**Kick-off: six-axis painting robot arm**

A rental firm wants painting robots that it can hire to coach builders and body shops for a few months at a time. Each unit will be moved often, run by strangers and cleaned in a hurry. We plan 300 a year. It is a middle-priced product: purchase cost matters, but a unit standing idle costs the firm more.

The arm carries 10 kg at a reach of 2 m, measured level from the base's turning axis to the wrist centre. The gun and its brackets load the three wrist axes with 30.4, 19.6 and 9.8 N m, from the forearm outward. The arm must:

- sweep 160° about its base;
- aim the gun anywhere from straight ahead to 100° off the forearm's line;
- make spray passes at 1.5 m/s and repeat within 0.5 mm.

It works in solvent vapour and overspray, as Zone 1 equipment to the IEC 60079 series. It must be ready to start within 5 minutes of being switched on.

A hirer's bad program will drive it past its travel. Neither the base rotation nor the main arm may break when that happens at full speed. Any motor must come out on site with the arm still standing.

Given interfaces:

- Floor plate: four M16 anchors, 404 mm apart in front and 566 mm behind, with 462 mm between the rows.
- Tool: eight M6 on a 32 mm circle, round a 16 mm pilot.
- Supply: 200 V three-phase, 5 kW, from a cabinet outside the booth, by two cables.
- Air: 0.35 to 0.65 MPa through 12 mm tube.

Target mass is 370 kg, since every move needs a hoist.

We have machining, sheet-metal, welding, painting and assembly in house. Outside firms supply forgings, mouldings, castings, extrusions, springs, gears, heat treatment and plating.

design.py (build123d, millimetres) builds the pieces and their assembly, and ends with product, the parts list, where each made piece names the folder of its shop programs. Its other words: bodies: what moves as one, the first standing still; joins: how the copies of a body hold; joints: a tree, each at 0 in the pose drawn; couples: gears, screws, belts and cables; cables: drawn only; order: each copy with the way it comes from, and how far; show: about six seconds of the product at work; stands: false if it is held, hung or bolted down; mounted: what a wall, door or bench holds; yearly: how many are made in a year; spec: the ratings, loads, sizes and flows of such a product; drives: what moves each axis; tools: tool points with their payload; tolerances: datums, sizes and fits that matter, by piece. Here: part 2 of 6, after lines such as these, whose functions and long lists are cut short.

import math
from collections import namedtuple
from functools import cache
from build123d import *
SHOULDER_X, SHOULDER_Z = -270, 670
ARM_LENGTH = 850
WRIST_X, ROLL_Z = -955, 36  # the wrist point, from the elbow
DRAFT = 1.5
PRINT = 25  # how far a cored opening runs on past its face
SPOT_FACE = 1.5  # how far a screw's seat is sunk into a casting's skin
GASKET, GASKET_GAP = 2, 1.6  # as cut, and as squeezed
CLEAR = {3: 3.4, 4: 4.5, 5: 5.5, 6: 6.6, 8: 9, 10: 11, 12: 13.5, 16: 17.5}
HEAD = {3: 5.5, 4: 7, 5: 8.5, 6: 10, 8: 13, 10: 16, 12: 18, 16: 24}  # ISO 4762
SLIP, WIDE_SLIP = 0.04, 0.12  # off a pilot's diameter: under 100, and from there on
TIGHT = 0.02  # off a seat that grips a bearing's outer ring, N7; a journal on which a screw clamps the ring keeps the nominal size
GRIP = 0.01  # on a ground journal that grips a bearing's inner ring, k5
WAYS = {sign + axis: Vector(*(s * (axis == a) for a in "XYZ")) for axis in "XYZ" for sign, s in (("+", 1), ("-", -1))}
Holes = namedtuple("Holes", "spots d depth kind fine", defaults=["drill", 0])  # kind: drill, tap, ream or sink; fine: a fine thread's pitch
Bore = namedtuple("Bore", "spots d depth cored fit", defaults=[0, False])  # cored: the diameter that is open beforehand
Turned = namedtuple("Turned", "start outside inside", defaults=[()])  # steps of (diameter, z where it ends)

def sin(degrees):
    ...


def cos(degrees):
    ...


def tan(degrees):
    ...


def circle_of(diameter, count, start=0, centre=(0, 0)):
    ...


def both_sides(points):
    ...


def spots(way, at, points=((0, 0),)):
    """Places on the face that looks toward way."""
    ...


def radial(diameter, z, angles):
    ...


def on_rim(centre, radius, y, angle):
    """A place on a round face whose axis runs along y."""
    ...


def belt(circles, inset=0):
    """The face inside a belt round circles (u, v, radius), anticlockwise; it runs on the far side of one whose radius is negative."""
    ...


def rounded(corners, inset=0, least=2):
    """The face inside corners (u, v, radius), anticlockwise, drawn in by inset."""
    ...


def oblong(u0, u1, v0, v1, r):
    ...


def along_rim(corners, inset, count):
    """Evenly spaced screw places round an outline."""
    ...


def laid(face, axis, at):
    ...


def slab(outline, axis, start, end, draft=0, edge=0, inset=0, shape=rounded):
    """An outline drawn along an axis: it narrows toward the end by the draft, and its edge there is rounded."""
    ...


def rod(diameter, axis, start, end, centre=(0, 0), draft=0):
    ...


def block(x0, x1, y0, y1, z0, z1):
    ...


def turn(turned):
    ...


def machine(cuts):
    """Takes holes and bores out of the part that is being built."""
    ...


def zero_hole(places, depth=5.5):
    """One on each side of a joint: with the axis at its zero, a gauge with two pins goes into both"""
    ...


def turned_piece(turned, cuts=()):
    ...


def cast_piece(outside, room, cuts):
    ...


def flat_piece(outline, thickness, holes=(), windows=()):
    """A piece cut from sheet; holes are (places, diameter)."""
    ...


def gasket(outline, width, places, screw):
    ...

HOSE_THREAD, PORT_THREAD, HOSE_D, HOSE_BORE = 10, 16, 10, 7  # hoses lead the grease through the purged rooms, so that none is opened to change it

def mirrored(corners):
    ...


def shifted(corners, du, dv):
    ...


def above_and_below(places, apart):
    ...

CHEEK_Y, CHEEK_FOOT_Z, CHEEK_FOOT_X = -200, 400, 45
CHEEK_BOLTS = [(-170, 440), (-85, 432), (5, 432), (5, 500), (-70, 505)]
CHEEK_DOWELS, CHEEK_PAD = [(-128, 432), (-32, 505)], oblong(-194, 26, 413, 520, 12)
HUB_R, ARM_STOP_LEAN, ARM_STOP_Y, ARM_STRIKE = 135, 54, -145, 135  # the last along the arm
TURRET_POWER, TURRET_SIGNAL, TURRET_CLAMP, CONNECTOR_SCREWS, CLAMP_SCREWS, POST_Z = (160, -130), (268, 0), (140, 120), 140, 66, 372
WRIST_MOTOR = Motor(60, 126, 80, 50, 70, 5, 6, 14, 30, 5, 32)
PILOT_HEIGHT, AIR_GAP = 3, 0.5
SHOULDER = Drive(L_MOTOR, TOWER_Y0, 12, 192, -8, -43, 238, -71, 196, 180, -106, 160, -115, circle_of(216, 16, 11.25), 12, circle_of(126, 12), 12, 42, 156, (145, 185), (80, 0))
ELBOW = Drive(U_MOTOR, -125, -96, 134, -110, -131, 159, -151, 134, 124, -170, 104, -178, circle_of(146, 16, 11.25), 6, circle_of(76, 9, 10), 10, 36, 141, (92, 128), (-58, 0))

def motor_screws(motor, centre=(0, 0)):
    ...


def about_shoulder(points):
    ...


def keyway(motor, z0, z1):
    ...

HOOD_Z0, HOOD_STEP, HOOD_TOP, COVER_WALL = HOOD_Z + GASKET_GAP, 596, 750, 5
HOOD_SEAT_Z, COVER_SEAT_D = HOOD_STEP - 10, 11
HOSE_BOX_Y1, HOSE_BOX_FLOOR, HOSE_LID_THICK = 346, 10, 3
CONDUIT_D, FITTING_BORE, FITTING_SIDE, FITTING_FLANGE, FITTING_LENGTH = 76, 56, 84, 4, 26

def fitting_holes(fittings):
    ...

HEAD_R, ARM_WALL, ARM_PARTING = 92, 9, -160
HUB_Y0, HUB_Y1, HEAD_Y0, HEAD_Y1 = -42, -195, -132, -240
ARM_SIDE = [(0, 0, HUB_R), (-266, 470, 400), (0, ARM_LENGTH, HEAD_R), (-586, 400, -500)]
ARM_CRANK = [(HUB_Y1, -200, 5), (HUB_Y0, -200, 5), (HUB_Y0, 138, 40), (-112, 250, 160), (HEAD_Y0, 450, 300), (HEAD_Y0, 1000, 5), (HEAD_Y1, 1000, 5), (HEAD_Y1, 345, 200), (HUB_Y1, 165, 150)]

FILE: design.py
Pivot = namedtuple("Pivot", "face flange_d flange spigot_d screws screw web_y ring_bore ring_thick support_y land_d bearing bearing_y")
SHOULDER_PIVOT = Pivot(HUB_Y1, 184, 16, 150, circle_of(167, 6), 8, -137, 104, 8, CHEEK_Y, 55, (45, 85, 19), -212)
ELBOW_PIVOT = Pivot(HEAD_Y1, 134, 12, 100, circle_of(117, 6), 6, -194, 54, 6, -244, 40, (30, 62, 16), -254)
ARM_ENDS = [(SHOULDER, SHOULDER_PIVOT, HUB_Y0, 0), (ELBOW, ELBOW_PIVOT, HEAD_Y0, ARM_LENGTH)]
ARM_DRAFT, SIGHT_AT, SIGHT_Y = 1.2, 170, -75  # the plugged hole that shows a leaking reducer: degrees round the hub, and its place along it
# Grease goes in at the plug in the cheek or bracket, through the pivot and a tube to the reducer's output side, and out by a hose from the motor flange
GREASE_SEAL, GREASE_SEAL_DEPTH, GREASE_TUBE_LENGTH = (15, 35, 7), 13, 74
ARM_PAD, ARM_PAD_Y, ARM_PAD_TAPS, ARM_TAP = oblong(-74, -40, 646, 680, 4), HEAD_Y1 - 2, [(-57, 655), (-57, 671)], (-66, 572)  # for the paint hoses' clips
STRIKE_RIB = oblong(HUB_R - 55, HUB_R + 10, ARM_STRIKE - 5, ARM_STRIKE + 5, 4)  # from side to side, behind the place that meets the buffer
SEAT_STOCK, ZERO_ANGLES = 3, (180, 60)  # cast on the output bolts' seats; where each end has its zero hole


def arm_body(inset):
    """The arm's skin, or with inset the room inside it."""
    with BuildPart() as body:
        add([slab(ARM_SIDE, "Y", ARM_PARTING, end, ARM_DRAFT, inset=inset, shape=belt) for end in (-30, -250)])
        add(slab(ARM_CRANK, "X", -200, 200, inset=inset), mode=Mode.INTERSECT)
        crank = laid(rounded(ARM_CRANK, inset), "X", 0).outer_wire()
        rims = [e for e in body.edges() if all(crank.distance_to((0, p.Y, p.Z)) < 0.01 for p in (e @ 0.3, e @ 0.7)) and abs((e @ 0.3).Z - (e @ 0.6).Z) > 0.01]
        fillet(rims, 4 if inset else 9)
    return body.part


@cache
def arm_outside():
    with BuildPart() as body:
        add([arm_body(0), slab(ARM_PAD, "Y", HEAD_Y1 + 2, ARM_PAD_Y, 10)])
    return body.part


@cache
def arm_room():
    with BuildPart() as room:
        add(arm_body(ARM_WALL))
        add(slab(STRIKE_RIB, "Y", HEAD_Y1, 0), mode=Mode.SUBTRACT)
        for drive, pivot, inner, z in ARM_ENDS:
            add([rod(drive.flange_d + 24, "Y", inner + 5, drive.output_y - 6, (0, z)), rod(drive.output_d + 4, "Y", inner, pivot.web_y - SEAT_STOCK, (0, z))], mode=Mode.SUBTRACT)
            add(rod(pivot.flange_d + 14, "Y", pivot.face - 5, pivot.face + pivot.flange + 16, (0, z)), mode=Mode.SUBTRACT)
            add([rod(drive.flange_d + 8, "Y", inner + PRINT, drive.output_y + 4, (0, z)), rod(GREASE_SEAL[1] - 6, "Y", inner, pivot.web_y - 5, (0, z))])
            add(rod(pivot.spigot_d - 5, "Y", pivot.face - PRINT, pivot.web_y - SEAT_STOCK, (0, z)))
    return room.part


def about_arm_end(points, z):
    return [(u, z - v) for u, v in points]


ARM_INNER = [bore for drive, _, _, z in ARM_ENDS for bore in (
    Bore(spots("+Y", drive.output_y + 4, [(0, z)]), drive.output_d, 4, GREASE_SEAL[1] - 6, True),
    Bore(spots("+Y", drive.output_y, [(0, z)]), GREASE_SEAL[1], GREASE_SEAL_DEPTH, GREASE_SEAL[1] - 6, True))]
ARM_OUTER = [bore for drive, pivot, inner, z in ARM_ENDS for bore in (
    Bore(spots("-Y", pivot.face, [(0, z)]), pivot.flange_d + 1, pivot.flange, pivot.spigot_d - 5), Bore(spots("-Y", pivot.face + pivot.flange, [(0, z)]), pivot.spigot_d, 17, pivot.spigot_d - 5, True))]
ARM_SEATS = [Bore(spots("-Y", pivot.web_y - SEAT_STOCK, [(0, z)]), pivot.spigot_d - 1, SEAT_STOCK, GREASE_SEAL[1] - 6) for _, pivot, _, z in ARM_ENDS]
SIGHT_PLACE = Plane((0, SIGHT_Y, 0), z_dir=(cos(SIGHT_AT), 0, -sin(SIGHT_AT))).offset(HUB_R - (SIGHT_Y - ARM_PARTING - 10) * tan(ARM_DRAFT))
ARM_BOLT_HOLES = [Holes(spots("+Y", drive.output_y, about_arm_end(drive.output_bolts, z)), CLEAR[drive.output_bolt], drive.output_y - pivot.web_y + 1) for drive, pivot, _, z in ARM_ENDS]
ARM_HOLES = [*(Holes(spots("-Y", pivot.face + pivot.flange, about_arm_end(pivot.screws, z)), pivot.screw, 22, "tap") for _, pivot, _, z in ARM_ENDS),
             Holes([SIGHT_PLACE], 10, 15, "tap"), Holes(spots("-Y", ARM_PAD_Y, ARM_PAD_TAPS) + spots("-Y", HEAD_Y1, [ARM_TAP]), 6, 13, "tap"),
             zero_hole([on_rim((0, 0), HUB_R - 0.3, HUB_Y1 + 20, ZERO_ANGLES[0]), on_rim((0, ARM_LENGTH), HEAD_R - 1, HEAD_Y1 + 20, ZERO_ANGLES[1])])]


def make_lower_arm():
    return cast_piece(arm_outside(), arm_room(), ARM_INNER + ARM_OUTER + ARM_SEATS + ARM_BOLT_HOLES + ARM_HOLES)


def ring_blank(pivot):
    """A tempered steel ring under the output bolts, which spreads their load on the aluminium"""
    return Turned(pivot.web_y - pivot.ring_thick, [(pivot.spigot_d - 2, pivot.web_y)], [(pivot.ring_bore, pivot.web_y)])


def ring_holes(drive, pivot):
    return [Holes(spots("+Z", pivot.web_y, drive.output_bolts), CLEAR[drive.output_bolt], pivot.ring_thick + 1)]


def make_shoulder_load_ring():
    return turned_piece(ring_blank(SHOULDER_PIVOT), ring_holes(SHOULDER, SHOULDER_PIVOT))


def make_elbow_load_ring():
    return turned_piece(ring_blank(ELBOW_PIVOT), ring_holes(ELBOW, ELBOW_PIVOT))


GREASE_TUBE = Turned(0, [(GREASE_SEAL[0] + 0.03, GREASE_TUBE_LENGTH)], [(10, GREASE_TUBE_LENGTH)])


def grease_tube_y(drive):
    return drive.output_y - 4 - GREASE_TUBE_LENGTH


def make_grease_tube():
    return turned_piece(GREASE_TUBE)


def pivot_blank(pivot):
    """Its spigot leaves room to set it true by a dial gauge; its bearing slides on the journal, so that only the reducer holds the arm endwise."""
    bore, _, width = pivot.bearing
    back = pivot.face + pivot.flange
    return Turned(pivot.bearing_y - width, [(bore - SLIP / 2, pivot.bearing_y + 0.5), (pivot.land_d, pivot.face), (pivot.flange_d, back), (pivot.spigot_d - WIDE_SLIP, back + 6)],
                  [(0, back - 2), (pivot.spigot_d - 20, back + 6)])


def pivot_cuts(drive, pivot):
    floor = pivot.face + pivot.flange - 2
    return [Bore(spots("-Z", pivot.face, pivot.screws), HEAD[pivot.screw] + 1, pivot.screw + 0.5), Holes(spots("-Z", pivot.face, pivot.screws), CLEAR[pivot.screw], pivot.flange + 1),
            Holes(spots("+Z", floor), GREASE_SEAL[0], floor - grease_tube_y(drive), "ream"), Holes(spots("-Z", pivot_blank(pivot).start), 8, grease_tube_y(drive) - pivot_blank(pivot).start)]


def make_shoulder_pivot():
    return turned_piece(pivot_blank(SHOULDER_PIVOT), pivot_cuts(SHOULDER, SHOULDER_PIVOT))


def make_elbow_pivot():
    return turned_piece(pivot_blank(ELBOW_PIVOT), pivot_cuts(ELBOW, ELBOW_PIVOT))


def input_seal(drive):
    return drive.input_d, drive.input_d + 16, 8


def cup_blank(drive):
    """A shoulder holds the input's seal against the grease gun's pressure."""
    _, seal_d, width = input_seal(drive)
    return Turned(drive.spacer, [(drive.flange_d, drive.wall), (drive.cup_d - WIDE_SLIP, drive.motor_y)],
                  [(drive.back_d, drive.cup_floor), (seal_d, drive.cup_floor + width), (drive.input_d + 4, drive.motor_y - PILOT_HEIGHT - 0.5), (drive.motor.pilot, drive.motor_y)])


def cup_holes(drive):
    """For the reducer's bolts, the motor's screws, and the grease's outlet."""
    return [Holes(spots("-Z", drive.spacer, drive.bolts), CLEAR[drive.bolt], drive.wall - drive.spacer + 1),
            Holes(spots("+Z", drive.motor_y, motor_screws(drive.motor)), drive.motor.screw, drive.motor_y - drive.cup_floor + 3, "tap"),
            Holes(spots("+Z", drive.motor_y, [drive.grease]), HOSE_BORE, drive.motor_y - drive.cup_floor + 1), Holes(spots("+Z", drive.motor_y, [drive.grease]), HOSE_THREAD, 9, "tap", 1)]


def make_shoulder_motor_flange():
    return turned_piece(cup_blank(SHOULDER), cup_holes(SHOULDER))


def make_elbow_motor_flange():
    return turned_piece(cup_blank(ELBOW), cup_holes(ELBOW))


CHEEK = [(SHOULDER_X, SHOULDER_Z, 131), (-196, 432, 28), (12, 432, 28), (12, 512, 28), (-72, 580, -40)]
CHEEK_RIB = [(SHOULDER_X, SHOULDER_Z, 90), (-180, 494, 50)]
CHEEK_Y1, CHEEK_RIB_Y, CHEEK_SEAT_Y = -246, -284, -232
CHEEK_SEAT_D, CHEEK_SCOOPS, SCOOP_LENGTH = 20, CHEEK_BOLTS[3:], 56  # the upper bolts' seats are open to the cheek's edge


def support_bores(pivot, centre):
    _, outer, width = pivot.bearing
    return [Bore(spots("+Y", pivot.support_y, [centre]), outer - TIGHT, pivot.support_y - pivot.bearing_y + width + 1, outer - 10, True)]


def support_boss(pivot, centre, end):
    """The hub that holds a pivot's bearing, with its cored hole."""
    _, outer, width = pivot.bearing
    return rod(outer + 26, "Y", pivot.support_y, end, centre) - rod(outer - 10, "Y", pivot.support_y + 1, end + 16, centre)


@cache
def cheek_outside():
    with BuildPart() as body:
        add(slab(CHEEK, "Y", CHEEK_Y, CHEEK_Y1, 3, 12, shape=belt))
        add(slab(CHEEK_RIB, "Y", CHEEK_Y1 + 4, CHEEK_RIB_Y, 14, 12, shape=belt))
    return body.part


@cache
def cheek_room():
    with BuildPart() as room:
        add(slab(CHEEK, "Y", CHEEK_Y + PRINT, CHEEK_Y1 + 11, 3, 4, 10, belt))
        add(slab(CHEEK_RIB, "Y", CHEEK_Y1 + 14, CHEEK_RIB_Y + 11, 14, 4, 8, belt))
        add(support_boss(SHOULDER_PIVOT, (SHOULDER_X, SHOULDER_Z), CHEEK_RIB_Y), mode=Mode.SUBTRACT)
        add(rod(SHOULDER_PIVOT.bearing[1] - 8, "Y", CHEEK_RIB_Y, CHEEK_RIB_Y + 16, (SHOULDER_X, SHOULDER_Z)), mode=Mode.SUBTRACT)
        add([rod(34, "Y", CHEEK_Y, CHEEK_RIB_Y, p) for p in CHEEK_BOLTS] + [rod(24, "Y", CHEEK_Y, CHEEK_RIB_Y, p) for p in CHEEK_DOWELS], mode=Mode.SUBTRACT)
        add([block(x - 15, x + 15, CHEEK_Y1, CHEEK_SEAT_Y + 8, z, z + SCOOP_LENGTH) for x, z in CHEEK_SCOOPS], mode=Mode.SUBTRACT)
    return room.part


# The cheek finds its place on its bearing, is bolted there, and is then reamed and dowelled with the turret
CHEEK_PIN = 40
CHEEK_BORES = support_bores(SHOULDER_PIVOT, (SHOULDER_X, SHOULDER_Z))
CHEEK_SEATS = [Bore(spots("-Y", CHEEK_RIB_Y, CHEEK_BOLTS), CHEEK_SEAT_D, CHEEK_SEAT_Y - CHEEK_RIB_Y)]
CHEEK_HOLES = [Holes(spots("+Y", CHEEK_Y, CHEEK_BOLTS), CLEAR[12], 34), Holes(spots("+Y", CHEEK_Y, CHEEK_DOWELS), 10, CHEEK_Y - CHEEK_Y1 + 2, "ream"),
               Holes(spots("-Y", CHEEK_RIB_Y, about_shoulder([(0, 0)])), 10, 19, "tap"), zero_hole([on_rim((SHOULDER_X, SHOULDER_Z), CHEEK[0][2] - 0.7, CHEEK_Y - 14, ZERO_ANGLES[0])])]


def make_shoulder_cheek():
    with BuildPart() as piece:
        add(cast_piece(cheek_outside(), cheek_room(), CHEEK_BORES + CHEEK_SEATS + CHEEK_HOLES))
        add([block(x - CHEEK_SEAT_D / 2, x + CHEEK_SEAT_D / 2, CHEEK_RIB_Y, CHEEK_SEAT_Y, z, z + SCOOP_LENGTH) for x, z in CHEEK_SCOOPS], mode=Mode.SUBTRACT)
    return piece.part


SPACER_AT, SPACER_D, SPACER_BOSS_D, SPACER_PILOT = (-196, 56), 66, 76, 24
SPACER_SCREWS = circle_of(42, 3, 90)
BRACKET, BRACKET_STEP, BRACKET_Y1 = [(0, 0, 82), (*SPACER_AT, 42)], -264, -302
SPACER_SEAT_Y = -105


def about_spacer(points):
    return [(SPACER_AT[0] + u, SPACER_AT[1] - v) for u, v in points]


@cache
def bracket_outside():
    with BuildPart() as body:
        add(slab(BRACKET, "Y", ELBOW_PIVOT.support_y, BRACKET_STEP, 3, 6, shape=belt))
        add(slab(BRACKET, "Y", BRACKET_STEP + 4, BRACKET_Y1, 12, 7, 11, belt))
    return body.part


@cache
def bracket_room():
    with BuildPart() as room:
        add(slab(BRACKET, "Y", ELBOW_PIVOT.support_y + PRINT, BRACKET_Y1 + 9, 5, 4, 23, belt))
        add([support_boss(ELBOW_PIVOT, (0, 0), BRACKET_Y1 - 6), rod(SPACER_BOSS_D, "Y", ELBOW_PIVOT.support_y, BRACKET_Y1, SPACER_AT)], mode=Mode.SUBTRACT)
    return room.part


BRACKET_BORES = support_bores(ELBOW_PIVOT, (0, 0)) + [Bore(spots("+Y", ELBOW_PIVOT.support_y, [SPACER_AT]), SPACER_PILOT, 6, 0, True)]
BRACKET_HOLES = [Holes(spots("+Y", ELBOW_PIVOT.support_y, about_spacer(SPACER_SCREWS)), 10, 24, "tap"), Holes(spots("-Y", BRACKET_Y1), 10, 13, "tap"),
                 zero_hole([on_rim((0, 0), BRACKET[0][2] - 0.4, ELBOW_PIVOT.support_y - 7, ZERO_ANGLES[1])])]
SPACER_FLOAT = 1  # at the bracket, which finds its place on its bearing before the bolts are tightened
SPACER = Turned(ELBOW_PIVOT.support_y - 5, [(SPACER_PILOT - SPACER_FLOAT, ELBOW_PIVOT.support_y), (SPACER_D, ELBOW.wall), (SPACER_PILOT - SLIP, ELBOW.wall + 5)])
SPACER_HOLES = [Holes(spots("+Z", ELBOW.wall, SPACER_SCREWS), CLEAR[10], ELBOW.wall - ELBOW_PIVOT.support_y + 1)]


def make_elbow_bracket():
    return cast_piece(bracket_outside(), bracket_room(), BRACKET_BORES + BRACKET_HOLES)


def make_elbow_spacer():
    return turned_piece(SPACER, SPACER_HOLES)


# ---------------------------------------------------------------- forearm: x runs back from the elbow's axis
SEAM_Z, HIGH_SEAM_Z, LOW_SEAM_Z, STEP_X = 10, 100, -130, (-292, -266)
NOSE_X0, NOSE_X1, TAIL_X, SIDE_Y = -882, -795, 88, 125
FOREARM_WALL, SIDE_LEAN, RIM = 7, 4, 17
# x, half width at the seam, ridge, eaves, belly, radius at the eaves
FOREARM_ROWS = [(-900, 72, 92, 89, -50, 54), (-795, 76, 96, 93, -60, 52), (-680, 83, 105, 102, -68, 44), (-490, 94, 196, 191, -81, 34), (-430, 98, 196, 188, -94, 34),
                (-325, 123, 195, 180, -134, 34), (-120, 123, 180, 160, -134, 34), (-4, 123, 110, 107, -134, 30), (110, 123, 110, 107, -134, 30)]
TAIL = [(TAIL_X, -160, 4), (TAIL_X, HIGH_SEAM_Z + 3, 88), (-60, HIGH_SEAM_Z + 3, 4), (-60, 220, 4), (-900, 220, 4), (-900, -160, 4)]
FRONT_WALL_X = NOSE_X1 + 18
NOSE_BOLTS, NOSE_DOWELS = [(y * s, z) for y, z in ((48, 52), (46, -30)) for s in (1, -1)], [(58, 24), (-58, 24)]
COVER_SCREWS = [(both_sides([(-745, 54), (-545, 68), (-345, 94)]), SEAM_Z), (both_sides([(-212, 92), (-95, 92)]), HIGH_SEAM_Z)]
WELL_D, WELL_FLOOR = 15, 14
STOP_WASHER = (8.4, 16, GASKET_GAP)  # one lies in the gasket at each screw, and sets its squeeze
SADDLE_X, SADDLE_WIDTH, SADDLE_GAP = NOSE_X1 + 3, 12, 4  # the cover's front end comes down on foam that is bonded over the front wall
BRIDGE_X = -412
BRIDGE_SCREWS = both_sides([(BRIDGE_X + 10, 59), (BRIDGE_X + 10, 74)])
BELLY_HALF = 113
BELLY_PLAN = oblong(-314, 73, -BELLY_HALF, BELLY_HALF, 12)
BELLY_SCREWS = both_sides([(x, 104) for x in (-275, -200, -130, -72, -22, 40)])
BELLY_WINDOWS = [oblong(-293, -232, -88, 88, 14), oblong(-20, 52, -88, 88, 14)]
BELLY_PADS = [(-705, 80), (-575, 110)]  # middle, length
WEDGE_X0, WEDGE_X1, WEDGE_TIP, WEDGE_Y, WEDGE_Z0 = -437, -140, -530, 305, -28
WEDGE_ROOF = [(80, WEDGE_Z0, 2), (WEDGE_Y, WEDGE_Z0, 6), (WEDGE_Y, 88, 14), (80, 178, 2)]
WEDGE_PAD, WEDGE_WINDOW, PAD_THICK = oblong(-272, -146, -24, 90, 10), oblong(-250, -168, -4, 74, 12), 12.5
WEDGE_SCREWS = [(x, z) for x in (-260, -158) for z in (-12, 46)]
PORT_PLATE, PORT_PLATE_THICK = oblong(-158, -102, -124, -32, 26), 6
PORT_AT, SPARE_PORTS = (-130, -78), 40  # the grease outlet of axis 3, between two plugged ports for the spray gun's air
PORT_SCREWS = shifted([(-18, -18), (18, -18), (-18, 18), (18, 18), (0, -36), (0, 36)], *PORT_AT)
SIDE_PAD, SIDE_TAPS = oblong(-245, -175, -84, -36, 6), [(x, z) for x in (-235, -185) for z in (-74, -46)]
SIDE_PAD_THICK = 12.5  # it is cored out from behind
BELLY_BLANKS_X, BELLY_BLANKS_Y, BELLY_SLOPE = -424, (-56, -20, 20, 56), 17
HATCH_D, HATCH_OPENING, HATCH_Y, HATCH_THICK, HATCH_SCREWS = 158, 132, 113, 6, circle_of(145, 8, 22.5)
STEP_AHEAD, STEP_FOAM = 2.5, 6  # the step's faces stay as cast, so a wider gap and foam seal it
# The signal connector, the battery and its board hang under the floor, and the power connector stands on it
SIGNAL_X, POWER_X, FLOOR_Z, BATTERY_X, BOARD_X, BATTERY_SCREWS = -205, -170, LOW_SEAM_Z + 14, -50, -130, 90
BOARD_SIZE, BOARD_SCREWS, BOARD_POST = (70, 100), [(u, v) for u in (-30, 30) for v in (-45, 45)], 10


def forearm_row(x, blend=18):
    """The sizes of the section at x; the creases between rows are blended."""
    def straight(x):
        a, b = next(((a, b) for a, b in zip(FOREARM_ROWS, FOREARM_ROWS[1:]) if x <= b[0]), FOREARM_ROWS[-2:])
        return [p + (q - p) * (x - a[0]) / (b[0] - a[0]) for p, q in zip(a[1:], b[1:])]
    return [sum(column) / 9 for column in zip(*(straight(x + blend * k / 4) for k in range(-4, 5)))]


def forearm_profile(x, inset=0, steep=1):
    half, ridge, eaves, belly, radius = forearm_row(x)
    low, high = half - (SEAM_Z - belly) * tan(SIDE_LEAN), half - (eaves - SEAM_Z) * tan(SIDE_LEAN)
    edge = belly + low * tan(1.3)
    sink = inset * (steep - 1)
    side = [(low, edge, 15), (half, SEAM_Z - 3, 60), (high, eaves - sink, radius)]
    return rounded([(0, belly, 200), *side, (0, ridge - sink, 120), *((-y, z, r) for y, z, r in side[::-1])], inset, 4)


def forearm_section(x, inset=0, steep=1):
    return laid(forearm_profile(x, inset, steep), "X", x).outer_wire()


def saddle(proud=0):
    return forearm_profile(SADDLE_X + SADDLE_WIDTH / 2, COVER_WALL + SADDLE_GAP - proud)


def forearm_skin(x0, x1, inset=0):
    count = round((x1 - x0) / 22)
    places = [x0 + (x1 - x0) * k / count for k in range(count + 1)]
    steep = lambda x: math.hypot(1, (forearm_row(x + 5)[1] - forearm_row(x - 5)[1]) / 10)
    return Solid.make_loft([forearm_section(x, inset, steep(x)) for x in places])


def step_shift(lift):
    return 0.75 * lift + STEP_AHEAD * (lift > 0)


def under_seam(lift=0):
    """All that lies below the joint between the forearm and its top cover."""
    line = [(-1000, -400), (200, -400), (200, HIGH_SEAM_Z + lift), (STEP_X[1] - step_shift(lift), HIGH_SEAM_Z + lift), (STEP_X[0] - step_shift(lift), SEAM_Z + lift), (-1000, SEAM_Z + lift)]
    return Solid.extrude(laid(Face(Wire.make_polygon(line)), "Y", -400), (0, 800, 0))


def tail(inset=0):
    return slab(TAIL, "Y", 0, 200, DRAFT, inset=inset) + slab(TAIL, "Y", 0, -200, DRAFT, inset=inset)


def seam_plan(x0, x1, z, inset=0, radius=6):
    """The outline of the forearm at the height of a seam."""
    places = [x0, *(row[0] for row in FOREARM_ROWS if x0 + 25 < row[0] < min(x1, -300) - 25 and row[0] in (-430, -325)), x1]
    half = lambda x: forearm_row(x, 0)[0] - (z - SEAM_Z + 3) * tan(SIDE_LEAN) - inset
    side = [(x, -half(x), radius if x in (x0, x1) else 60) for x in places]
    return side + mirrored(side)


def wedge_tip(z0, z1, inset=0):
    """The fairing ahead of the conduit box."""
    plan = [(WEDGE_TIP, 78, 3), (WEDGE_TIP, 50, 3), (WEDGE_X0 - 2, 50, 3), (WEDGE_X0 - 2, 168, 3)]
    roof = [(55, WEDGE_Z0, 2), *WEDGE_ROOF[1:], (55, 140, 2)]
    side = [(-600, -100, 2), (-400, -100, 2), (-400, 192, 2), (-600, 128, 2)]
    return slab(plan, "Z", z0, z1, DRAFT, inset=inset) & slab(roof, "X", -600, -400, inset=inset) & slab(side, "Y", 0, 200, inset=inset)


@cache
def forearm_outside():
    with BuildPart() as body:
        add(forearm_skin(NOSE_X1, TAIL_X + 10))
        add(tail(), mode=Mode.INTERSECT)
        add(wedge_tip(SEAM_Z + 5, WEDGE_Z0 + 1))
        add(under_seam(), mode=Mode.INTERSECT)
        add(block(-400, 200, -200, 200, -200, LOW_SEAM_Z), mode=Mode.SUBTRACT)
        add([Solid.extrude(laid(saddle(), "X", NOSE_X1), (FRONT_WALL_X - NOSE_X1, 0, 0)), slab(BELLY_PLAN, "Z", LOW_SEAM_Z, LOW_SEAM_Z + 13)])
        add([rod(ELBOW.flange_d + 6, "Y", ELBOW.wall, ELBOW.wall + 18), rod(SPACER_BOSS_D + 2, "Y", ELBOW.wall, ELBOW.wall + 16, SPACER_AT)])
        add([slab(WEDGE_PAD, "Y", SIDE_Y - 11, SIDE_Y), slab(PORT_PLATE, "Y", SIDE_Y - 18, SIDE_Y), slab(SIDE_PAD, "Y", SIDE_Y - 12, SIDE_Y + 2, 10, 2)])
        for x, length in BELLY_PADS:
            slope = math.degrees(math.atan2(forearm_row(x - 20)[3] - forearm_row(x + 20)[3], 40))
            add(Pos(x, 0, forearm_row(x)[3]) * Rot(0, slope, 0) * slab(oblong(-length / 2, length / 2, -36, 36, 35), "Z", 4, -3, 35))
    return body.part

@cache
def forearm_room():
    with BuildPart() as room:
        add(forearm_skin(FRONT_WALL_X, TAIL_X, FOREARM_WALL))
        add(tail(FOREARM_WALL), mode=Mode.INTERSECT)
        add(under_seam(-12), mode=Mode.INTERSECT)
        add(block(-325, 200, -200, 200, -200, FLOOR_Z), mode=Mode.SUBTRACT)
        add([slab(seam_plan(FRONT_WALL_X, -280, SEAM_Z, RIM), "Z", SEAM_Z - 20, SEAM_Z + PRINT), wedge_tip(SEAM_Z - 12, WEDGE_Z0 + 8, FOREARM_WALL)])
        add(slab(oblong(-310, -34, -100, 100, 8), "Z", SEAM_Z - 22, HIGH_SEAM_Z + PRINT))
        for places, z in COVER_SCREWS:
            add([slab(oblong(x - 13, x + 13, *sorted((y - math.copysign(13, y), y * 2)), 12), "Z", z - 24, z + PRINT + 1) for x, y in places], mode=Mode.SUBTRACT)
        for side in (1, -1):
            add(slab(oblong(BRIDGE_X - 2, BRIDGE_X + 22, *sorted((45 * side, 130 * side)), 6), "Z", SEAM_Z - 24, SEAM_Z + PRINT + 1), mode=Mode.SUBTRACT)
        add([rod(ELBOW.flange_d + 8, "Y", ELBOW.wall, ELBOW.wall + 22), rod(SPACER_BOSS_D, "Y", ELBOW.wall, SPACER_SEAT_Y, SPACER_AT)], mode=Mode.SUBTRACT)
        add([slab(WEDGE_PAD, "Y", SIDE_Y - PAD_THICK, SIDE_Y), slab(PORT_PLATE, "Y", SIDE_Y - 17, SIDE_Y), rod(HATCH_D + 12, "Y", HATCH_Y - 16, SIDE_Y)], mode=Mode.SUBTRACT)
        add([slab(oblong(x - 9, x + 9, *sorted((y - math.copysign(9, y), y * 2)), 8), "Z", LOW_SEAM_Z, LOW_SEAM_Z + 20) for x, y in BELLY_SCREWS], mode=Mode.SUBTRACT)
        add([rod(HATCH_OPENING, "Y", HATCH_Y - 24, SIDE_Y + PRINT), slab(SIDE_PAD, "Y", SIDE_Y - 22, SIDE_Y + 2 - SIDE_PAD_THICK, inset=FOREARM_WALL)])
        add([rod(ELBOW.cup_d - 6, "Y", ELBOW.wall - PRINT, -60), slab(WEDGE_WINDOW, "Y", SIDE_Y - 22, SIDE_Y + PRINT), rod(72, "X", NOSE_X1 - PRINT, FRONT_WALL_X + 8, (0, ROLL_Z))])
        add([slab(window, "Z", LOW_SEAM_Z - PRINT, LOW_SEAM_Z + 20) for window in BELLY_WINDOWS] + [slab(PORT_PLATE, "Y", SIDE_Y - 26, SIDE_Y + PRINT, inset=18)])
    return room.part


FOREARM_BLANKS = [Plane((BELLY_BLANKS_X, y, forearm_row(BELLY_BLANKS_X)[3] + abs(y) * tan(1.3)), z_dir=(-sin(BELLY_SLOPE), 0, -cos(BELLY_SLOPE))) for y in BELLY_BLANKS_Y]
FOREARM_LEFT = [Bore(spots("-Y", ELBOW.wall), ELBOW.cup_d, 23, ELBOW.cup_d - 6, True), Bore(spots("-Y", ELBOW.wall, [SPACER_AT]), SPACER_PILOT, 6, 0, True)]
FOREARM_RIGHT = [Bore(spots("+Y", SIDE_Y), HATCH_D + 1, SIDE_Y - HATCH_Y, HATCH_OPENING)]
FOREARM_HOLES = [Holes(spots("-Y", ELBOW.wall, ELBOW.bolts), 6, 17, "tap"), Holes(spots("-Y", ELBOW.wall, about_spacer(SPACER_SCREWS)), CLEAR[10], 21),
                 Holes(spots("-X", NOSE_X1, NOSE_BOLTS), CLEAR[8], 19), Holes(spots("-X", NOSE_X1, NOSE_DOWELS), 8, 20, "ream"),
                 *(Holes(spots("+Z", z, places), 8, 18, "tap") for places, z in COVER_SCREWS),
                 Holes(spots("+Z", SEAM_Z, BRIDGE_SCREWS), 8, 17, "tap"), Holes(spots("+Y", SIDE_Y + 2, SIDE_TAPS), 5, 8, "tap"), Holes(FOREARM_BLANKS, 5, 9, "tap"),
                 Holes(spots("-Z", LOW_SEAM_Z, BELLY_SCREWS), 6, 13, "tap"), Holes(spots("+Y", SIDE_Y, WEDGE_SCREWS), CLEAR[8], PAD_THICK + 1),
                 Holes(spots("+Y", SIDE_Y, PORT_SCREWS), 5, 12, "tap"), Holes(spots("+Y", HATCH_Y, HATCH_SCREWS), 5, 10, "tap"),
                 Holes(spots("-Z", LOW_SEAM_Z, both_sides([(SIGNAL_X, CONNECTOR_SCREWS / 2), (POWER_X, CONNECTOR_SCREWS / 2), (BATTERY_X, BATTERY_SCREWS / 2)])), 5, 16, "tap"),
                 Holes(spots("-Z", LOW_SEAM_Z, shifted(BOARD_SCREWS, BOARD_X, 0)), 3, 9, "tap")]


def make_forearm():
    return cast_piece(forearm_outside(), forearm_room(), FOREARM_LEFT + FOREARM_RIGHT + FOREARM_HOLES)


HATCH_HOLES = [Holes(spots("+Z", HATCH_THICK, HATCH_SCREWS), CLEAR[5], HATCH_THICK + 1, "sink")]


def hatch_blank():
    return flat_piece(Face(Wire.make_circle(HATCH_D / 2)), HATCH_THICK)


def make_elbow_motor_hatch():
    with BuildPart() as piece:
        add(hatch_blank())
        machine(HATCH_HOLES)
    return piece.part


def make_hatch_gasket():
    return flat_piece(Face(Wire.make_circle(HATCH_D / 2 - 0.5)), GASKET, [(HATCH_SCREWS, CLEAR[5]), ([(0, 0)], HATCH_OPENING + 1)])


COVER_X0, COVER_X1 = NOSE_X1 + GASKET_GAP, -12


@cache
def cover_outside():
    with BuildPart() as body:
        add(forearm_skin(COVER_X0, COVER_X1))
        add(wedge_tip(SEAM_Z - 3, 190))
        add(under_seam(GASKET_GAP), mode=Mode.SUBTRACT)
    return body.part


@cache
def cover_room():
    with BuildPart() as room:
        add(forearm_skin(COVER_X0 - PRINT, -32, COVER_WALL))
        add(wedge_tip(SEAM_Z + 9, 190, COVER_WALL))
        add(under_seam(9), mode=Mode.SUBTRACT)
        add(slab(seam_plan(FRONT_WALL_X + 3, -280, SEAM_Z, RIM), "Z", SEAM_Z - PRINT, SEAM_Z + 20))
        add([slab(oblong(-310, -46, -102, 102, 8), "Z", SEAM_Z - PRINT, HIGH_SEAM_Z + 18), block(COVER_X0 - PRINT, FRONT_WALL_X + 12, -71, 71, SEAM_Z - PRINT, SEAM_Z + 12)])
        for places, z in COVER_SCREWS:
            add([slab(oblong(x - 12.5, x + 12.5, *sorted((y - math.copysign(12.5, y), y * 2)), 12), "Z", z + GASKET_GAP, 200) for x, y in places], mode=Mode.SUBTRACT)
    return room.part


COVER_WELLS = [Bore(spots("+Z", forearm_row(x + 10)[1] + 8, [(x, y)]), WELL_D, forearm_row(x + 10)[1] + 8 - z - WELL_FLOOR) for places, z in COVER_SCREWS for x, y in places]
COVER_HOLES = [Holes(spots("-Z", z + GASKET_GAP, places), CLEAR[8], WELL_FLOOR) for places, z in COVER_SCREWS]


def make_forearm_cover():
    return cast_piece(cover_outside(), cover_room(), COVER_WELLS + COVER_HOLES)


def seam_strip(x0, x1, z, places):
    """One side's gasket under the top cover, with an ear at each screw."""
    outer, inner = seam_plan(x0, x1, z, 1), seam_plan(x0, x1, z, RIM - 1)
    count = len(outer) // 2
    with BuildSketch() as strip:
        add(rounded(outer[:count] + [(x, y, r) for x, y, r in inner[:count]][::-1]))
        add(rounded(oblong(COVER_X0 + 0.5, x0 + 10, -75.5, -68, 2)))
        for x, y in places:
            if y < 0:
                add(rounded(oblong(x - 12, x + 12, y - 17, y + 12, 8)))
    return strip.face()


def make_front_seam_gasket():
    places, z = COVER_SCREWS[0]
    return flat_piece(seam_strip(FRONT_WALL_X + 4, STEP_X[0] - 2, z, places), GASKET, [(places[1::2], STOP_WASHER[1] + 0.4)])


def make_rear_seam_gasket():
    places, z = COVER_SCREWS[1]
    with BuildSketch() as strip:
        add(rounded([(x, y, 44 if x > -100 else r) for x, y, r in seam_plan(STEP_X[1], COVER_X1 - 2, z, 2)]))
        add(rounded(oblong(-300, -34, -103, 103, 24)), mode=Mode.SUBTRACT)
        for x, y in places:
            add(rounded(oblong(x - 12, x + 12, *sorted((y - math.copysign(12, y), y + math.copysign(19, y))), 6)))
    return flat_piece(strip.face(), GASKET, [(places, STOP_WASHER[1] + 0.4)])


STEP_LENGTH, STEP_ANGLE = math.hypot(STEP_X[1] - STEP_X[0], HIGH_SEAM_Z - SEAM_Z), math.degrees(math.atan2(HIGH_SEAM_Z - SEAM_Z, STEP_X[1] - STEP_X[0]))


def make_step_gasket():
    return flat_piece(rounded(oblong(3.5, STEP_LENGTH - 1, -6, 6, 2)), STEP_FOAM)


def make_nose_gasket():
    return flat_piece(saddle(STEP_FOAM), SADDLE_WIDTH, windows=[saddle(), rounded(oblong(-90, 90, -90, SEAM_Z + GASKET_GAP, 2))])


# cover under the forearm, over the signal connector and the encoders' battery
BELLY_Z0, BELLY_Z1, BELLY_SEAT_Z, BELLY_LEAN = LOW_SEAM_Z - GASKET_GAP, -290, LOW_SEAM_Z - 14, 10
BELLY_SIDE = [(-319, -100, 14), (-303, -200, 60), (-246, -252, 70), (-135, BELLY_Z1, 60), (12, BELLY_Z1, 40), (66, -225, 50), (75.5, -100, 14)]


def belly_body(inset):
    half = lambda z: BELLY_HALF - (BELLY_Z0 - z) * tan(BELLY_LEAN)
    with BuildPart() as body:
        add(slab(BELLY_SIDE, "Y", -150, 150, inset=inset))
        add(slab([(-half(-350), -350, 2), (half(-350), -350, 2), (half(-50), -50, 2), (-half(-50), -50, 2)], "X", -400, 200, inset=inset), mode=Mode.INTERSECT)
        fillet([e for e in body.edges() if abs((e @ 0.5).Y) > 50], 12 - inset)
        add(block(-400, 200, -200, 200, BELLY_Z0, 0), mode=Mode.SUBTRACT)
    return body.part


def screw_scoop(x, y, width, z0):
    """A groove in the cover's side, up which a screw is reached; width is that at its open end."""
    return slab(oblong(x - width / 2, x + width / 2, *sorted((y - math.copysign(width / 2, y), y * 1.4)), width / 2 - 0.5), "Z", BELLY_Z1 - 5, z0, 1.2)


@cache
def belly_outside():
    with BuildPart() as body:
        add(belly_body(0))
        add([screw_scoop(x, y, 19, BELLY_SEAT_Z - SPOT_FACE) for x, y in BELLY_SCREWS], mode=Mode.SUBTRACT)
    return body.part


@cache
def belly_room():
    with BuildPart() as room:
        add(belly_body(COVER_WALL) & block(-400, 200, -200, 200, -400, BELLY_Z0 - 8))
        add(slab(BELLY_PLAN, "Z", BELLY_Z0 + PRINT, BELLY_Z0 - 10, inset=22))
        add([screw_scoop(x, y, 29, BELLY_Z0) for x, y in BELLY_SCREWS], mode=Mode.SUBTRACT)
    return room.part


BELLY_SEATS = [Bore(spots("-Z", BELLY_SEAT_Z - SPOT_FACE, BELLY_SCREWS), COVER_SEAT_D, SPOT_FACE)]
BELLY_HOLES = [Holes(spots("+Z", BELLY_Z0, BELLY_SCREWS), CLEAR[6], 14)]


def make_belly_cover():
    return cast_piece(belly_outside(), belly_room(), BELLY_SEATS + BELLY_HOLES)


def make_belly_gasket():
    return gasket(BELLY_PLAN, 21, BELLY_SCREWS, 6)


# box in which the conduits reach the forearm
WEDGE_Y0 = SIDE_Y + GASKET_GAP
WEDGE_PLAN = [(WEDGE_X0, 102, 3), (-325, WEDGE_Y0 + 1, 40), (WEDGE_X1, WEDGE_Y0 + 1, 3), (WEDGE_X1, WEDGE_Y + 2, 10), (-243, WEDGE_Y + 2, 20), (WEDGE_X0, 169, 3)]
WEDGE_LID, WEDGE_LID_RIM = [(-386, 150, 8), (-152, 150, 8), (-152, 297, 8), (-244, 297, 14), (-386, 196, 8)], 17  # underneath; the harnesses are drawn in through it
WEDGE_LID_SCREWS, WEDGE_LID_Z = along_rim(WEDGE_LID, 8, 9), WEDGE_Z0 - GASKET_GAP
FOREARM_FITTINGS = [Plane((WEDGE_X1, y, 26), x_dir=(0, 1, 0), z_dir=(1, 0, 0)) for y in (258, 172)]


def wedge_eaves(radius=10):
    """What a round takes off the edge between the roof and the slanted side."""
    (y0, z0, _), (y1, z1, _) = WEDGE_ROOF[2:]
    start, end = (Vector(x, y, z0 + (z1 - z0) * (y - y0) / (y1 - y0)) for x, y, _ in WEDGE_PLAN[4:])
    along = (end - start).normalized()
    side, roof = along.cross(WAYS["+Z"]).normalized(), Vector(0, z1 - z0, y0 - y1).normalized()
    centre = start - along * 40 - (side + roof) * radius / (1 + side.dot(roof))
    arc = [centre + normal * radius for normal in (side, (side + roof).normalized(), roof)]
    corner = Wire([Edge.make_three_point_arc(*arc), *Wire.make_polygon([arc[2], centre + (side + roof) * 2 * radius, arc[0]], close=False).edges()])
    return Solid.extrude(Face(corner), end - start + along * 80)


@cache
def wedge_outside():
    with BuildPart() as body:
        add(slab(WEDGE_PLAN, "Z", WEDGE_Z0 - 5, 190))
        add(slab(WEDGE_ROOF, "X", -600, 0), mode=Mode.INTERSECT)
        add(wedge_eaves(), mode=Mode.SUBTRACT)
        add(slab(WEDGE_PAD, "Y", WEDGE_Y0, WEDGE_Y0 + 6))
    return body.part


@cache
def wedge_room():
    with BuildPart() as room:
        add(slab(WEDGE_PLAN, "Z", WEDGE_Z0, 190, inset=COVER_WALL + 2))
        add(slab(WEDGE_ROOF, "X", -600, WEDGE_X1 - 14, inset=COVER_WALL), mode=Mode.INTERSECT)
        add([rod(22, "Y", WEDGE_Y0, WEDGE_Y0 + 24, p) for p in WEDGE_SCREWS] + [slab(WEDGE_LID, "Z", WEDGE_Z0, WEDGE_Z0 + 13, inset=-4)], mode=Mode.SUBTRACT)
        add([slab(WEDGE_WINDOW, "Y", WEDGE_Y0 - PRINT, WEDGE_Y0 + 30), slab(WEDGE_LID, "Z", WEDGE_Z0 - PRINT, WEDGE_Z0 + 20, inset=WEDGE_LID_RIM)])
        with Locations(*FOREARM_FITTINGS):
            add(rod(FITTING_BORE + 2, "Z", -20, PRINT))
    return room.part


WEDGE_HOLES = [Holes(spots("-Y", WEDGE_Y0, WEDGE_SCREWS), 8, 17, "tap"), Holes(spots("-Z", WEDGE_Z0, WEDGE_LID_SCREWS), 5, 8.5, "tap"), fitting_holes(FOREARM_FITTINGS)]


def make_forearm_conduit_box():
    return cast_piece(wedge_outside(), wedge_room(), WEDGE_HOLES)


def make_forearm_box_gasket():
    return flat_piece(rounded(WEDGE_PAD, 0.5), GASKET, [(WEDGE_SCREWS, CLEAR[8])], [rounded(WEDGE_WINDOW)])


def make_forearm_box_lid():
    return flat_piece(rounded(WEDGE_LID), HOSE_LID_THICK, [(WEDGE_LID_SCREWS, CLEAR[5])])


def make_forearm_lid_gasket():
    return gasket(WEDGE_LID, WEDGE_LID_RIM, WEDGE_LID_SCREWS, 5)


PORT_PLATE_HOLES = [Holes(spots("-Z", 0, [PORT_AT]), PORT_THREAD, PORT_PLATE_THICK + 3, "tap", 1.5), Holes(spots("-Z", 0, above_and_below([PORT_AT], SPARE_PORTS)), 8, PORT_PLATE_THICK + 3, "tap")]


def port_plate_blank():
    return flat_piece(rounded(PORT_PLATE), PORT_PLATE_THICK, [(PORT_SCREWS, CLEAR[5])])


def make_air_port_plate():
    with BuildPart() as piece:
        add(port_plate_blank())
        machine(PORT_PLATE_HOLES)
    return piece.part


def make_air_port_gasket():
    return gasket(PORT_PLATE, 18, PORT_SCREWS, 5)


# Axis 4 has a long strain wave reducer of size 20 with a hollow input shaft. Axis 5, where the wrist's offset leaves no room for that, has a flat one of size 25.
# Each has a crossed roller bearing between its case and its ring; z runs along each axis, from the wrist point
Wave = namedtuple("Wave", "d z0 seat z1 ring_d ring_face bore screws screw ring_screws ring_screw")
ROLL_WAVE = Wave(90, 49, 60.8, 64, 70, 91.5, 34, circle_of(82, 12, 15), 3, circle_of(60, 6, 30), 5)
BEND_WAVE = Wave(110, 22, 29.8, 34, 85, 44.4, 62, circle_of(100, 12), 4, circle_of(70, 8), 4)
WAVE_RATIO, WAVE_SEAL = 50, 7
HOLLOW_D, STUB_D, STUB_END, STUB_SCREW_Z, STUB_ANGLES = 21, 30, ROLL_WAVE.ring_face + 9, ROLL_WAVE.ring_face + 5, (0, 120, 240)
ROLL_FACE_Z, JOINT_Z = (wave.z1 + WAVE_SEAL for wave in (ROLL_WAVE, BEND_WAVE))

# nose, to which the ring of the reducer of axis 4 is screwed
NOSE_FRONT, NOSE_SEAT_Z = NOSE_X0 - WRIST_X, ROLL_WAVE.ring_face + 11  # back from the wrist point


def about_roll(points):
    return [(-v, ROLL_Z + u) for u, v in points]


@cache
def nose_outside():
    with BuildPart() as body:
        loft([Face(forearm_section(x)) for x in (NOSE_X1, NOSE_X0)], ruled=True)
        fillet(body.faces().sort_by(Axis.X)[0].edges(), 7)
    return body.part


@cache
def nose_room():
    with BuildPart() as room:
        add([rod(38, "X", NOSE_X0 - PRINT, NOSE_X1, (0, ROLL_Z)), rod(80, "X", NOSE_X1 + PRINT, WRIST_X + NOSE_SEAT_Z + 3, (0, ROLL_Z), DRAFT)])
        add([slab(oblong(-32, 32, -46, -16, 10), "X", NOSE_X1 + PRINT, NOSE_X0 + 12, 2), rod(ROLL_WAVE.ring_d - 6, "X", NOSE_X0 - PRINT, WRIST_X + ROLL_WAVE.ring_face - 3, (0, ROLL_Z))])
    return room.part


NOSE_BORES = [Bore(spots("+X", WRIST_X + NOSE_SEAT_Z + 3, [(0, ROLL_Z)]), 70, 3, 38), Bore(spots("+X", WRIST_X + NOSE_SEAT_Z, [(0, ROLL_Z)]), 44, NOSE_SEAT_Z - ROLL_WAVE.ring_face + 3, 38)]
NOSE_PILOT = [Bore(spots("-X", NOSE_X0, [(0, ROLL_Z)]), ROLL_WAVE.ring_d, ROLL_WAVE.ring_face - NOSE_FRONT, 38, True)]
NOSE_HOLES = [Holes(spots("+X", NOSE_X1, NOSE_BOLTS), 8, 21, "tap"), Holes(spots("+X", NOSE_X1, NOSE_DOWELS), 8, 11, "ream"),
              Holes(spots("-X", WRIST_X + ROLL_WAVE.ring_face, about_roll(ROLL_WAVE.ring_screws)), CLEAR[ROLL_WAVE.ring_screw], 12),
              zero_hole(spots("+Z", forearm_row(NOSE_X0 + 14)[1], [(NOSE_X0 + 14, 0)]))]


def make_nose():
    return cast_piece(nose_outside(), nose_room(), NOSE_BORES + NOSE_PILOT + NOSE_HOLES)


# ---------------------------------------------------------------- wrist drives: z runs back from the wrist point and x is up
# The three nested shafts turn at their motors' speed and carry a fiftieth of the joints' torque, 2.3 N m at most.
ROLL_TUBE_D, ROLL_TUBE_BORE, BEND_TUBE_D, TWIST_SHAFT_D, BEND_TUBE_BORE = 35, 29, 20, 10.4, 14.6
TUBE_BEARING, SMALL_BEARING, MIDDLE_BEARING, WHEEL_BEARING = (20, 32, 7), (8, 16, 5), (10, 15, 4), (40, 52, 7)
TUBE_SEAT, SMALL_SEAT = TUBE_BEARING[1] - TIGHT / 2, SMALL_BEARING[1] - TIGHT / 2  # thin rings take half the grip
BRIDGE_Z, BRIDGE_THICK, BRIDGE_WING, BRIDGE_SEAT, PLATE_THICK = BRIDGE_X - WRIST_X, 20, 20, SEAM_Z - ROLL_Z, 5
BRIDGE_BACK, REAR_BEARING_Z, TUBE_END = BRIDGE_Z + BRIDGE_THICK, BRIDGE_Z + 2, BRIDGE_Z + 13
CIRCLIP, CIRCLIP_Z = (19, 23.6, 1.2), REAR_BEARING_Z + TUBE_BEARING[2]  # DIN 471 for 20; the rear bearing lies between it and a spacer behind the bend pulley
CIRCLIP_GROOVE = (CIRCLIP[0], CIRCLIP_Z, CIRCLIP_Z + CIRCLIP[2] + 0.1)
MIDDLE_Z = 390  # a third bearing steadies the twist shaft, and floats in the bend tube's reamed bore: the two whirl at 8,800 rpm and run at 4,600
WAVE_SPRING = (27.5, 31.5, 2.5)  # as fitted ahead of the roll pulley's bearing, which slides: the roll tube outgrows the bend tube by 0.2 at 40 K
# Two timing belts 5M, 9 wide, run 1:1; each is tensioned by sliding its motor in slots. The roll belt passes over the bend pulley's flange.
Belt = namedtuple("Belt", "teeth z0 side")
BELT_PITCH, BELT_WIDTH, BELT_BACK, BELT_CENTRES, MOTOR_SIDE, MOTOR_SLIDE = 5, 9, 1.7, 100, 38, 3
ROLL_BELT, BEND_BELT = Belt(28, BRIDGE_Z - 41, 1), Belt(24, BRIDGE_Z - 24, -1)
PULLEY_WIDTH, PULLEY_FLANGE, GROOVE_WIDTH, GROOVE_DEPTH = 10, 2, 3.3, 2.2
LOCK_ANGLES, PIN_ANGLES, DIMPLE_D, CONE_TIP = (45, 315), (90, 270), 1.6, 1
CONE_DEPTH = 1.04 * DIMPLE_D - CONE_TIP / 2


def motor_centre(drive):
    return math.sqrt(BELT_CENTRES ** 2 - MOTOR_SIDE ** 2), drive.side * MOTOR_SIDE


def pulley_d(drive):
    """Over the teeth, just under the belt's cords."""
    return round(drive.teeth * BELT_PITCH / math.pi - 1.14, 1)


def flange_d(drive):
    return pulley_d(drive) + 5


def groove_centre(drive):
    return pulley_d(drive) / 2 - GROOVE_DEPTH + GROOVE_WIDTH / 2


def pulley(drive, turned, cuts, more=()):
    with BuildPart() as piece:
        add(turn(turned))
        with BuildSketch(Plane.XY.offset(drive.z0)):
            with PolarLocations(groove_centre(drive) + 2, drive.teeth):
                SlotCenterToCenter(4, GROOVE_WIDTH)
        extrude(amount=PULLEY_WIDTH, mode=Mode.SUBTRACT)
        for room in more:
            add(room, mode=Mode.SUBTRACT)
        machine(cuts)
    return piece.part


ROLL_TUBE_END, ROLL_PULLEY_END, BEND_PULLEY_END = ROLL_BELT.z0 - PULLEY_FLANGE, ROLL_BELT.z0 + PULLEY_WIDTH, BEND_BELT.z0 + PULLEY_WIDTH + 8
ROLL_TUBE_SCREWS, BEND_LOCK_Z, SPRING_Z = (STUB_SCREW_Z, ROLL_TUBE_END - 5), BEND_PULLEY_END - 4, ROLL_PULLEY_END - TUBE_BEARING[2] - WAVE_SPRING[2]
ROLL_TUBE = Turned(ROLL_WAVE.ring_face + 1, [(ROLL_TUBE_D, ROLL_TUBE_END)], [(STUB_D, STUB_END + 1), (ROLL_TUBE_BORE, ROLL_TUBE_END - 11), (STUB_D, ROLL_TUBE_END)])
ROLL_TUBE_HOLES = [Holes(radial(ROLL_TUBE_D, z, STUB_ANGLES), 3.1, 3.5) for z in ROLL_TUBE_SCREWS]
ROLL_PULLEY = Turned(ROLL_TUBE_END - 10, [(STUB_D - SLIP, ROLL_TUBE_END), (flange_d(ROLL_BELT), ROLL_BELT.z0), (pulley_d(ROLL_BELT), ROLL_PULLEY_END)],
                     [(HOLLOW_D, SPRING_Z), (TUBE_BEARING[1] + SLIP, ROLL_PULLEY_END)])
ROLL_PULLEY_HOLES = [Holes(radial(STUB_D - SLIP, ROLL_TUBE_SCREWS[1], STUB_ANGLES), 3, 5.5, "tap")]
PINION_SEAT_Z, PINION_PIN_Z, PINION_END, BEND_PRESS = 22, 27.5, 34, 0.02
BEND_TUBE = Turned(PINION_SEAT_Z, [(BEND_TUBE_D + GRIP, TUBE_END)], [(BEND_TUBE_BORE, TUBE_END - SMALL_BEARING[2] - 1), (SMALL_BEARING[1], TUBE_END)])
BEND_TUBE_HOLES = [Holes(radial(BEND_TUBE_D, PINION_PIN_Z, PIN_ANGLES), 3, 3, "ream"), Holes(radial(BEND_TUBE_D + GRIP, BEND_LOCK_Z, LOCK_ANGLES), DIMPLE_D, 3, "sink"),
                   Holes(spots("+Z", TUBE_END), MIDDLE_BEARING[1], TUBE_END - MIDDLE_Z + 3, "ream")]
TUBE_LAND_D, BEND_HUB_D, DRIVE_HUB_D, DRIVE_HUB_END = 23.5, 31, 28, BRIDGE_Z - 3.5
BEND_PULLEY = Turned(ROLL_PULLEY_END, [(TUBE_LAND_D, BEND_BELT.z0 - PULLEY_FLANGE), (flange_d(BEND_BELT), BEND_BELT.z0), (pulley_d(BEND_BELT), BEND_BELT.z0 + PULLEY_WIDTH),
                                       (BEND_HUB_D, BEND_PULLEY_END)], [(BEND_TUBE_D + 0.03, BEND_PULLEY_END)])
TUBE_SPACER = Turned(BEND_PULLEY_END, [(TUBE_LAND_D, REAR_BEARING_Z - 0.1)], [(BEND_TUBE_D + 0.1, REAR_BEARING_Z - 0.1)])
BEND_PULLEY_HOLES = [Holes(radial(BEND_HUB_D, BEND_LOCK_Z, LOCK_ANGLES), 4, 7, "tap")]
DRIVE_SCREW_Z = DRIVE_HUB_END - 4.2
DRIVE_PULLEY_HOLES = [Holes(radial(DRIVE_HUB_D, DRIVE_SCREW_Z, [90]), 4, 8.5, "tap")]


def drive_pulley_blank(drive):
    end = drive.z0 + PULLEY_WIDTH
    return Turned(drive.z0, [(pulley_d(drive), end), (flange_d(drive), end + PULLEY_FLANGE), (DRIVE_HUB_D, DRIVE_HUB_END)], [(WRIST_MOTOR.shaft, DRIVE_HUB_END)])


def make_roll_tube():
    return turned_piece(ROLL_TUBE, ROLL_TUBE_HOLES)


def make_bend_tube():
    d, z0, z1 = CIRCLIP_GROOVE
    with BuildPart() as piece:
        add(turn(BEND_TUBE))
        add(rod(BEND_TUBE_D + 1, "Z", z0, z1) - rod(d, "Z", z0, z1), mode=Mode.SUBTRACT)
        machine(BEND_TUBE_HOLES)
    return piece.part


def make_roll_pulley():
    return pulley(ROLL_BELT, ROLL_PULLEY, ROLL_PULLEY_HOLES)


def make_bend_pulley():
    return pulley(BEND_BELT, BEND_PULLEY, BEND_PULLEY_HOLES)


def make_tube_spacer():
    return turned_piece(TUBE_SPACER)


def make_roll_drive_pulley():
    return pulley(ROLL_BELT, drive_pulley_blank(ROLL_BELT), DRIVE_PULLEY_HOLES, [keyway(WRIST_MOTOR, ROLL_BELT.z0, BRIDGE_Z)])


def make_bend_drive_pulley():
    return pulley(BEND_BELT, drive_pulley_blank(BEND_BELT), DRIVE_PULLEY_HOLES, [keyway(WRIST_MOTOR, BEND_BELT.z0, BRIDGE_Z)])


# The bridge holds the shafts' rear bearing, which floats in it. Four screws clamp the motor plate to its front and the twist motor's adapter to its back.
ADAPTER_D, ADAPTER_PILOT, TWIST_MOTOR_Z = 82, 56, BRIDGE_BACK + 50
COUPLING_Z0, COUPLING_Z1, COUPLING_D, COUPLING_SCREWS = BRIDGE_BACK + 2, TWIST_MOTOR_Z - 14, 30, (BRIDGE_BACK + 8, TWIST_MOTOR_Z - 20)
BRIDGE_SPAN = 163  # the top cover's rim, which stays as cast, comes down past the wings
BRIDGE_OUTLINE = [(-50, -26, 12), (BRIDGE_SEAT, -42, 6.5), (BRIDGE_SEAT, -BRIDGE_SPAN / 2, 1), (BRIDGE_SEAT + BRIDGE_WING, -BRIDGE_SPAN / 2, 1), (BRIDGE_SEAT + BRIDGE_WING, -46, 6.5), (47, -46, 40)]
BRIDGE_OUTLINE += mirrored(BRIDGE_OUTLINE)
BRIDGE_BORES = [Bore(spots("+Z", BRIDGE_BACK), ADAPTER_PILOT, 3.5, 0, True), Bore(spots("+Z", BRIDGE_BACK - 3.5), TUBE_BEARING[1], BRIDGE_THICK - 3, 0, True)]
BRIDGE_HOLES = [Holes(spots("+Z", BRIDGE_BACK, motor_screws(WRIST_MOTOR)), CLEAR[5], BRIDGE_THICK + 1),
                Holes(spots("-X", BRIDGE_SEAT, [(-y, x - WRIST_X) for x, y in BRIDGE_SCREWS]), CLEAR[8], BRIDGE_WING + 1)]
ADAPTER = Turned(BRIDGE_BACK - 3, [(ADAPTER_PILOT - SLIP, BRIDGE_BACK), (ADAPTER_D, TWIST_MOTOR_Z)], [(WRIST_MOTOR.pilot, TWIST_MOTOR_Z)])
ADAPTER_HOLES = [Holes(spots("-Z", BRIDGE_BACK, motor_screws(WRIST_MOTOR)) + spots("+Z", TWIST_MOTOR_Z, motor_screws(WRIST_MOTOR)), 5, 12, "tap"),
                 Holes(radial(ADAPTER_D, COUPLING_SCREWS[0], [90]), 10, 18)]
PLATE_OUTLINE = [(-36, -36, 10), (30, -36, 10), (54, -72, 10), (130, -72, 12)]
PLATE_OUTLINE += mirrored(PLATE_OUTLINE)
NUT_PLATE_HOLES = [Holes(spots("+Z", PLATE_THICK, motor_screws(WRIST_MOTOR)), 5, PLATE_THICK + 2, "tap")]


def make_bearing_bridge():
    with BuildPart() as piece:
        with BuildSketch(Plane.XY.offset(BRIDGE_Z)):
            add(rounded(BRIDGE_OUTLINE))
        extrude(amount=BRIDGE_THICK)
        machine(BRIDGE_BORES + BRIDGE_HOLES)
    return piece.part


def make_twist_motor_adapter():
    return turned_piece(ADAPTER, ADAPTER_HOLES)


def make_motor_plate():
    slot = lambda x, y, d: belt([(x - MOTOR_SLIDE, y, d / 2), (x + MOTOR_SLIDE, y, d / 2)])
    centres = [motor_centre(drive) for drive in (ROLL_BELT, BEND_BELT)]
    slots = [slot(*centre, WRIST_MOTOR.pilot + 0.3) for centre in centres] + [slot(*p, CLEAR[5]) for centre in centres for p in motor_screws(WRIST_MOTOR, centre)]
    return flat_piece(rounded(PLATE_OUTLINE), PLATE_THICK, [([(0, 0)], 40), (motor_screws(WRIST_MOTOR), CLEAR[5])], slots)


def nut_plate_blank():
    return flat_piece(rounded(oblong(-31, 31, -31, 31, 6)), PLATE_THICK, [([(0, 0)], 52)])


def make_motor_nut_plate():
    with BuildPart() as piece:
        add(nut_plate_blank())
        machine(NUT_PLATE_HOLES)
    return piece.part
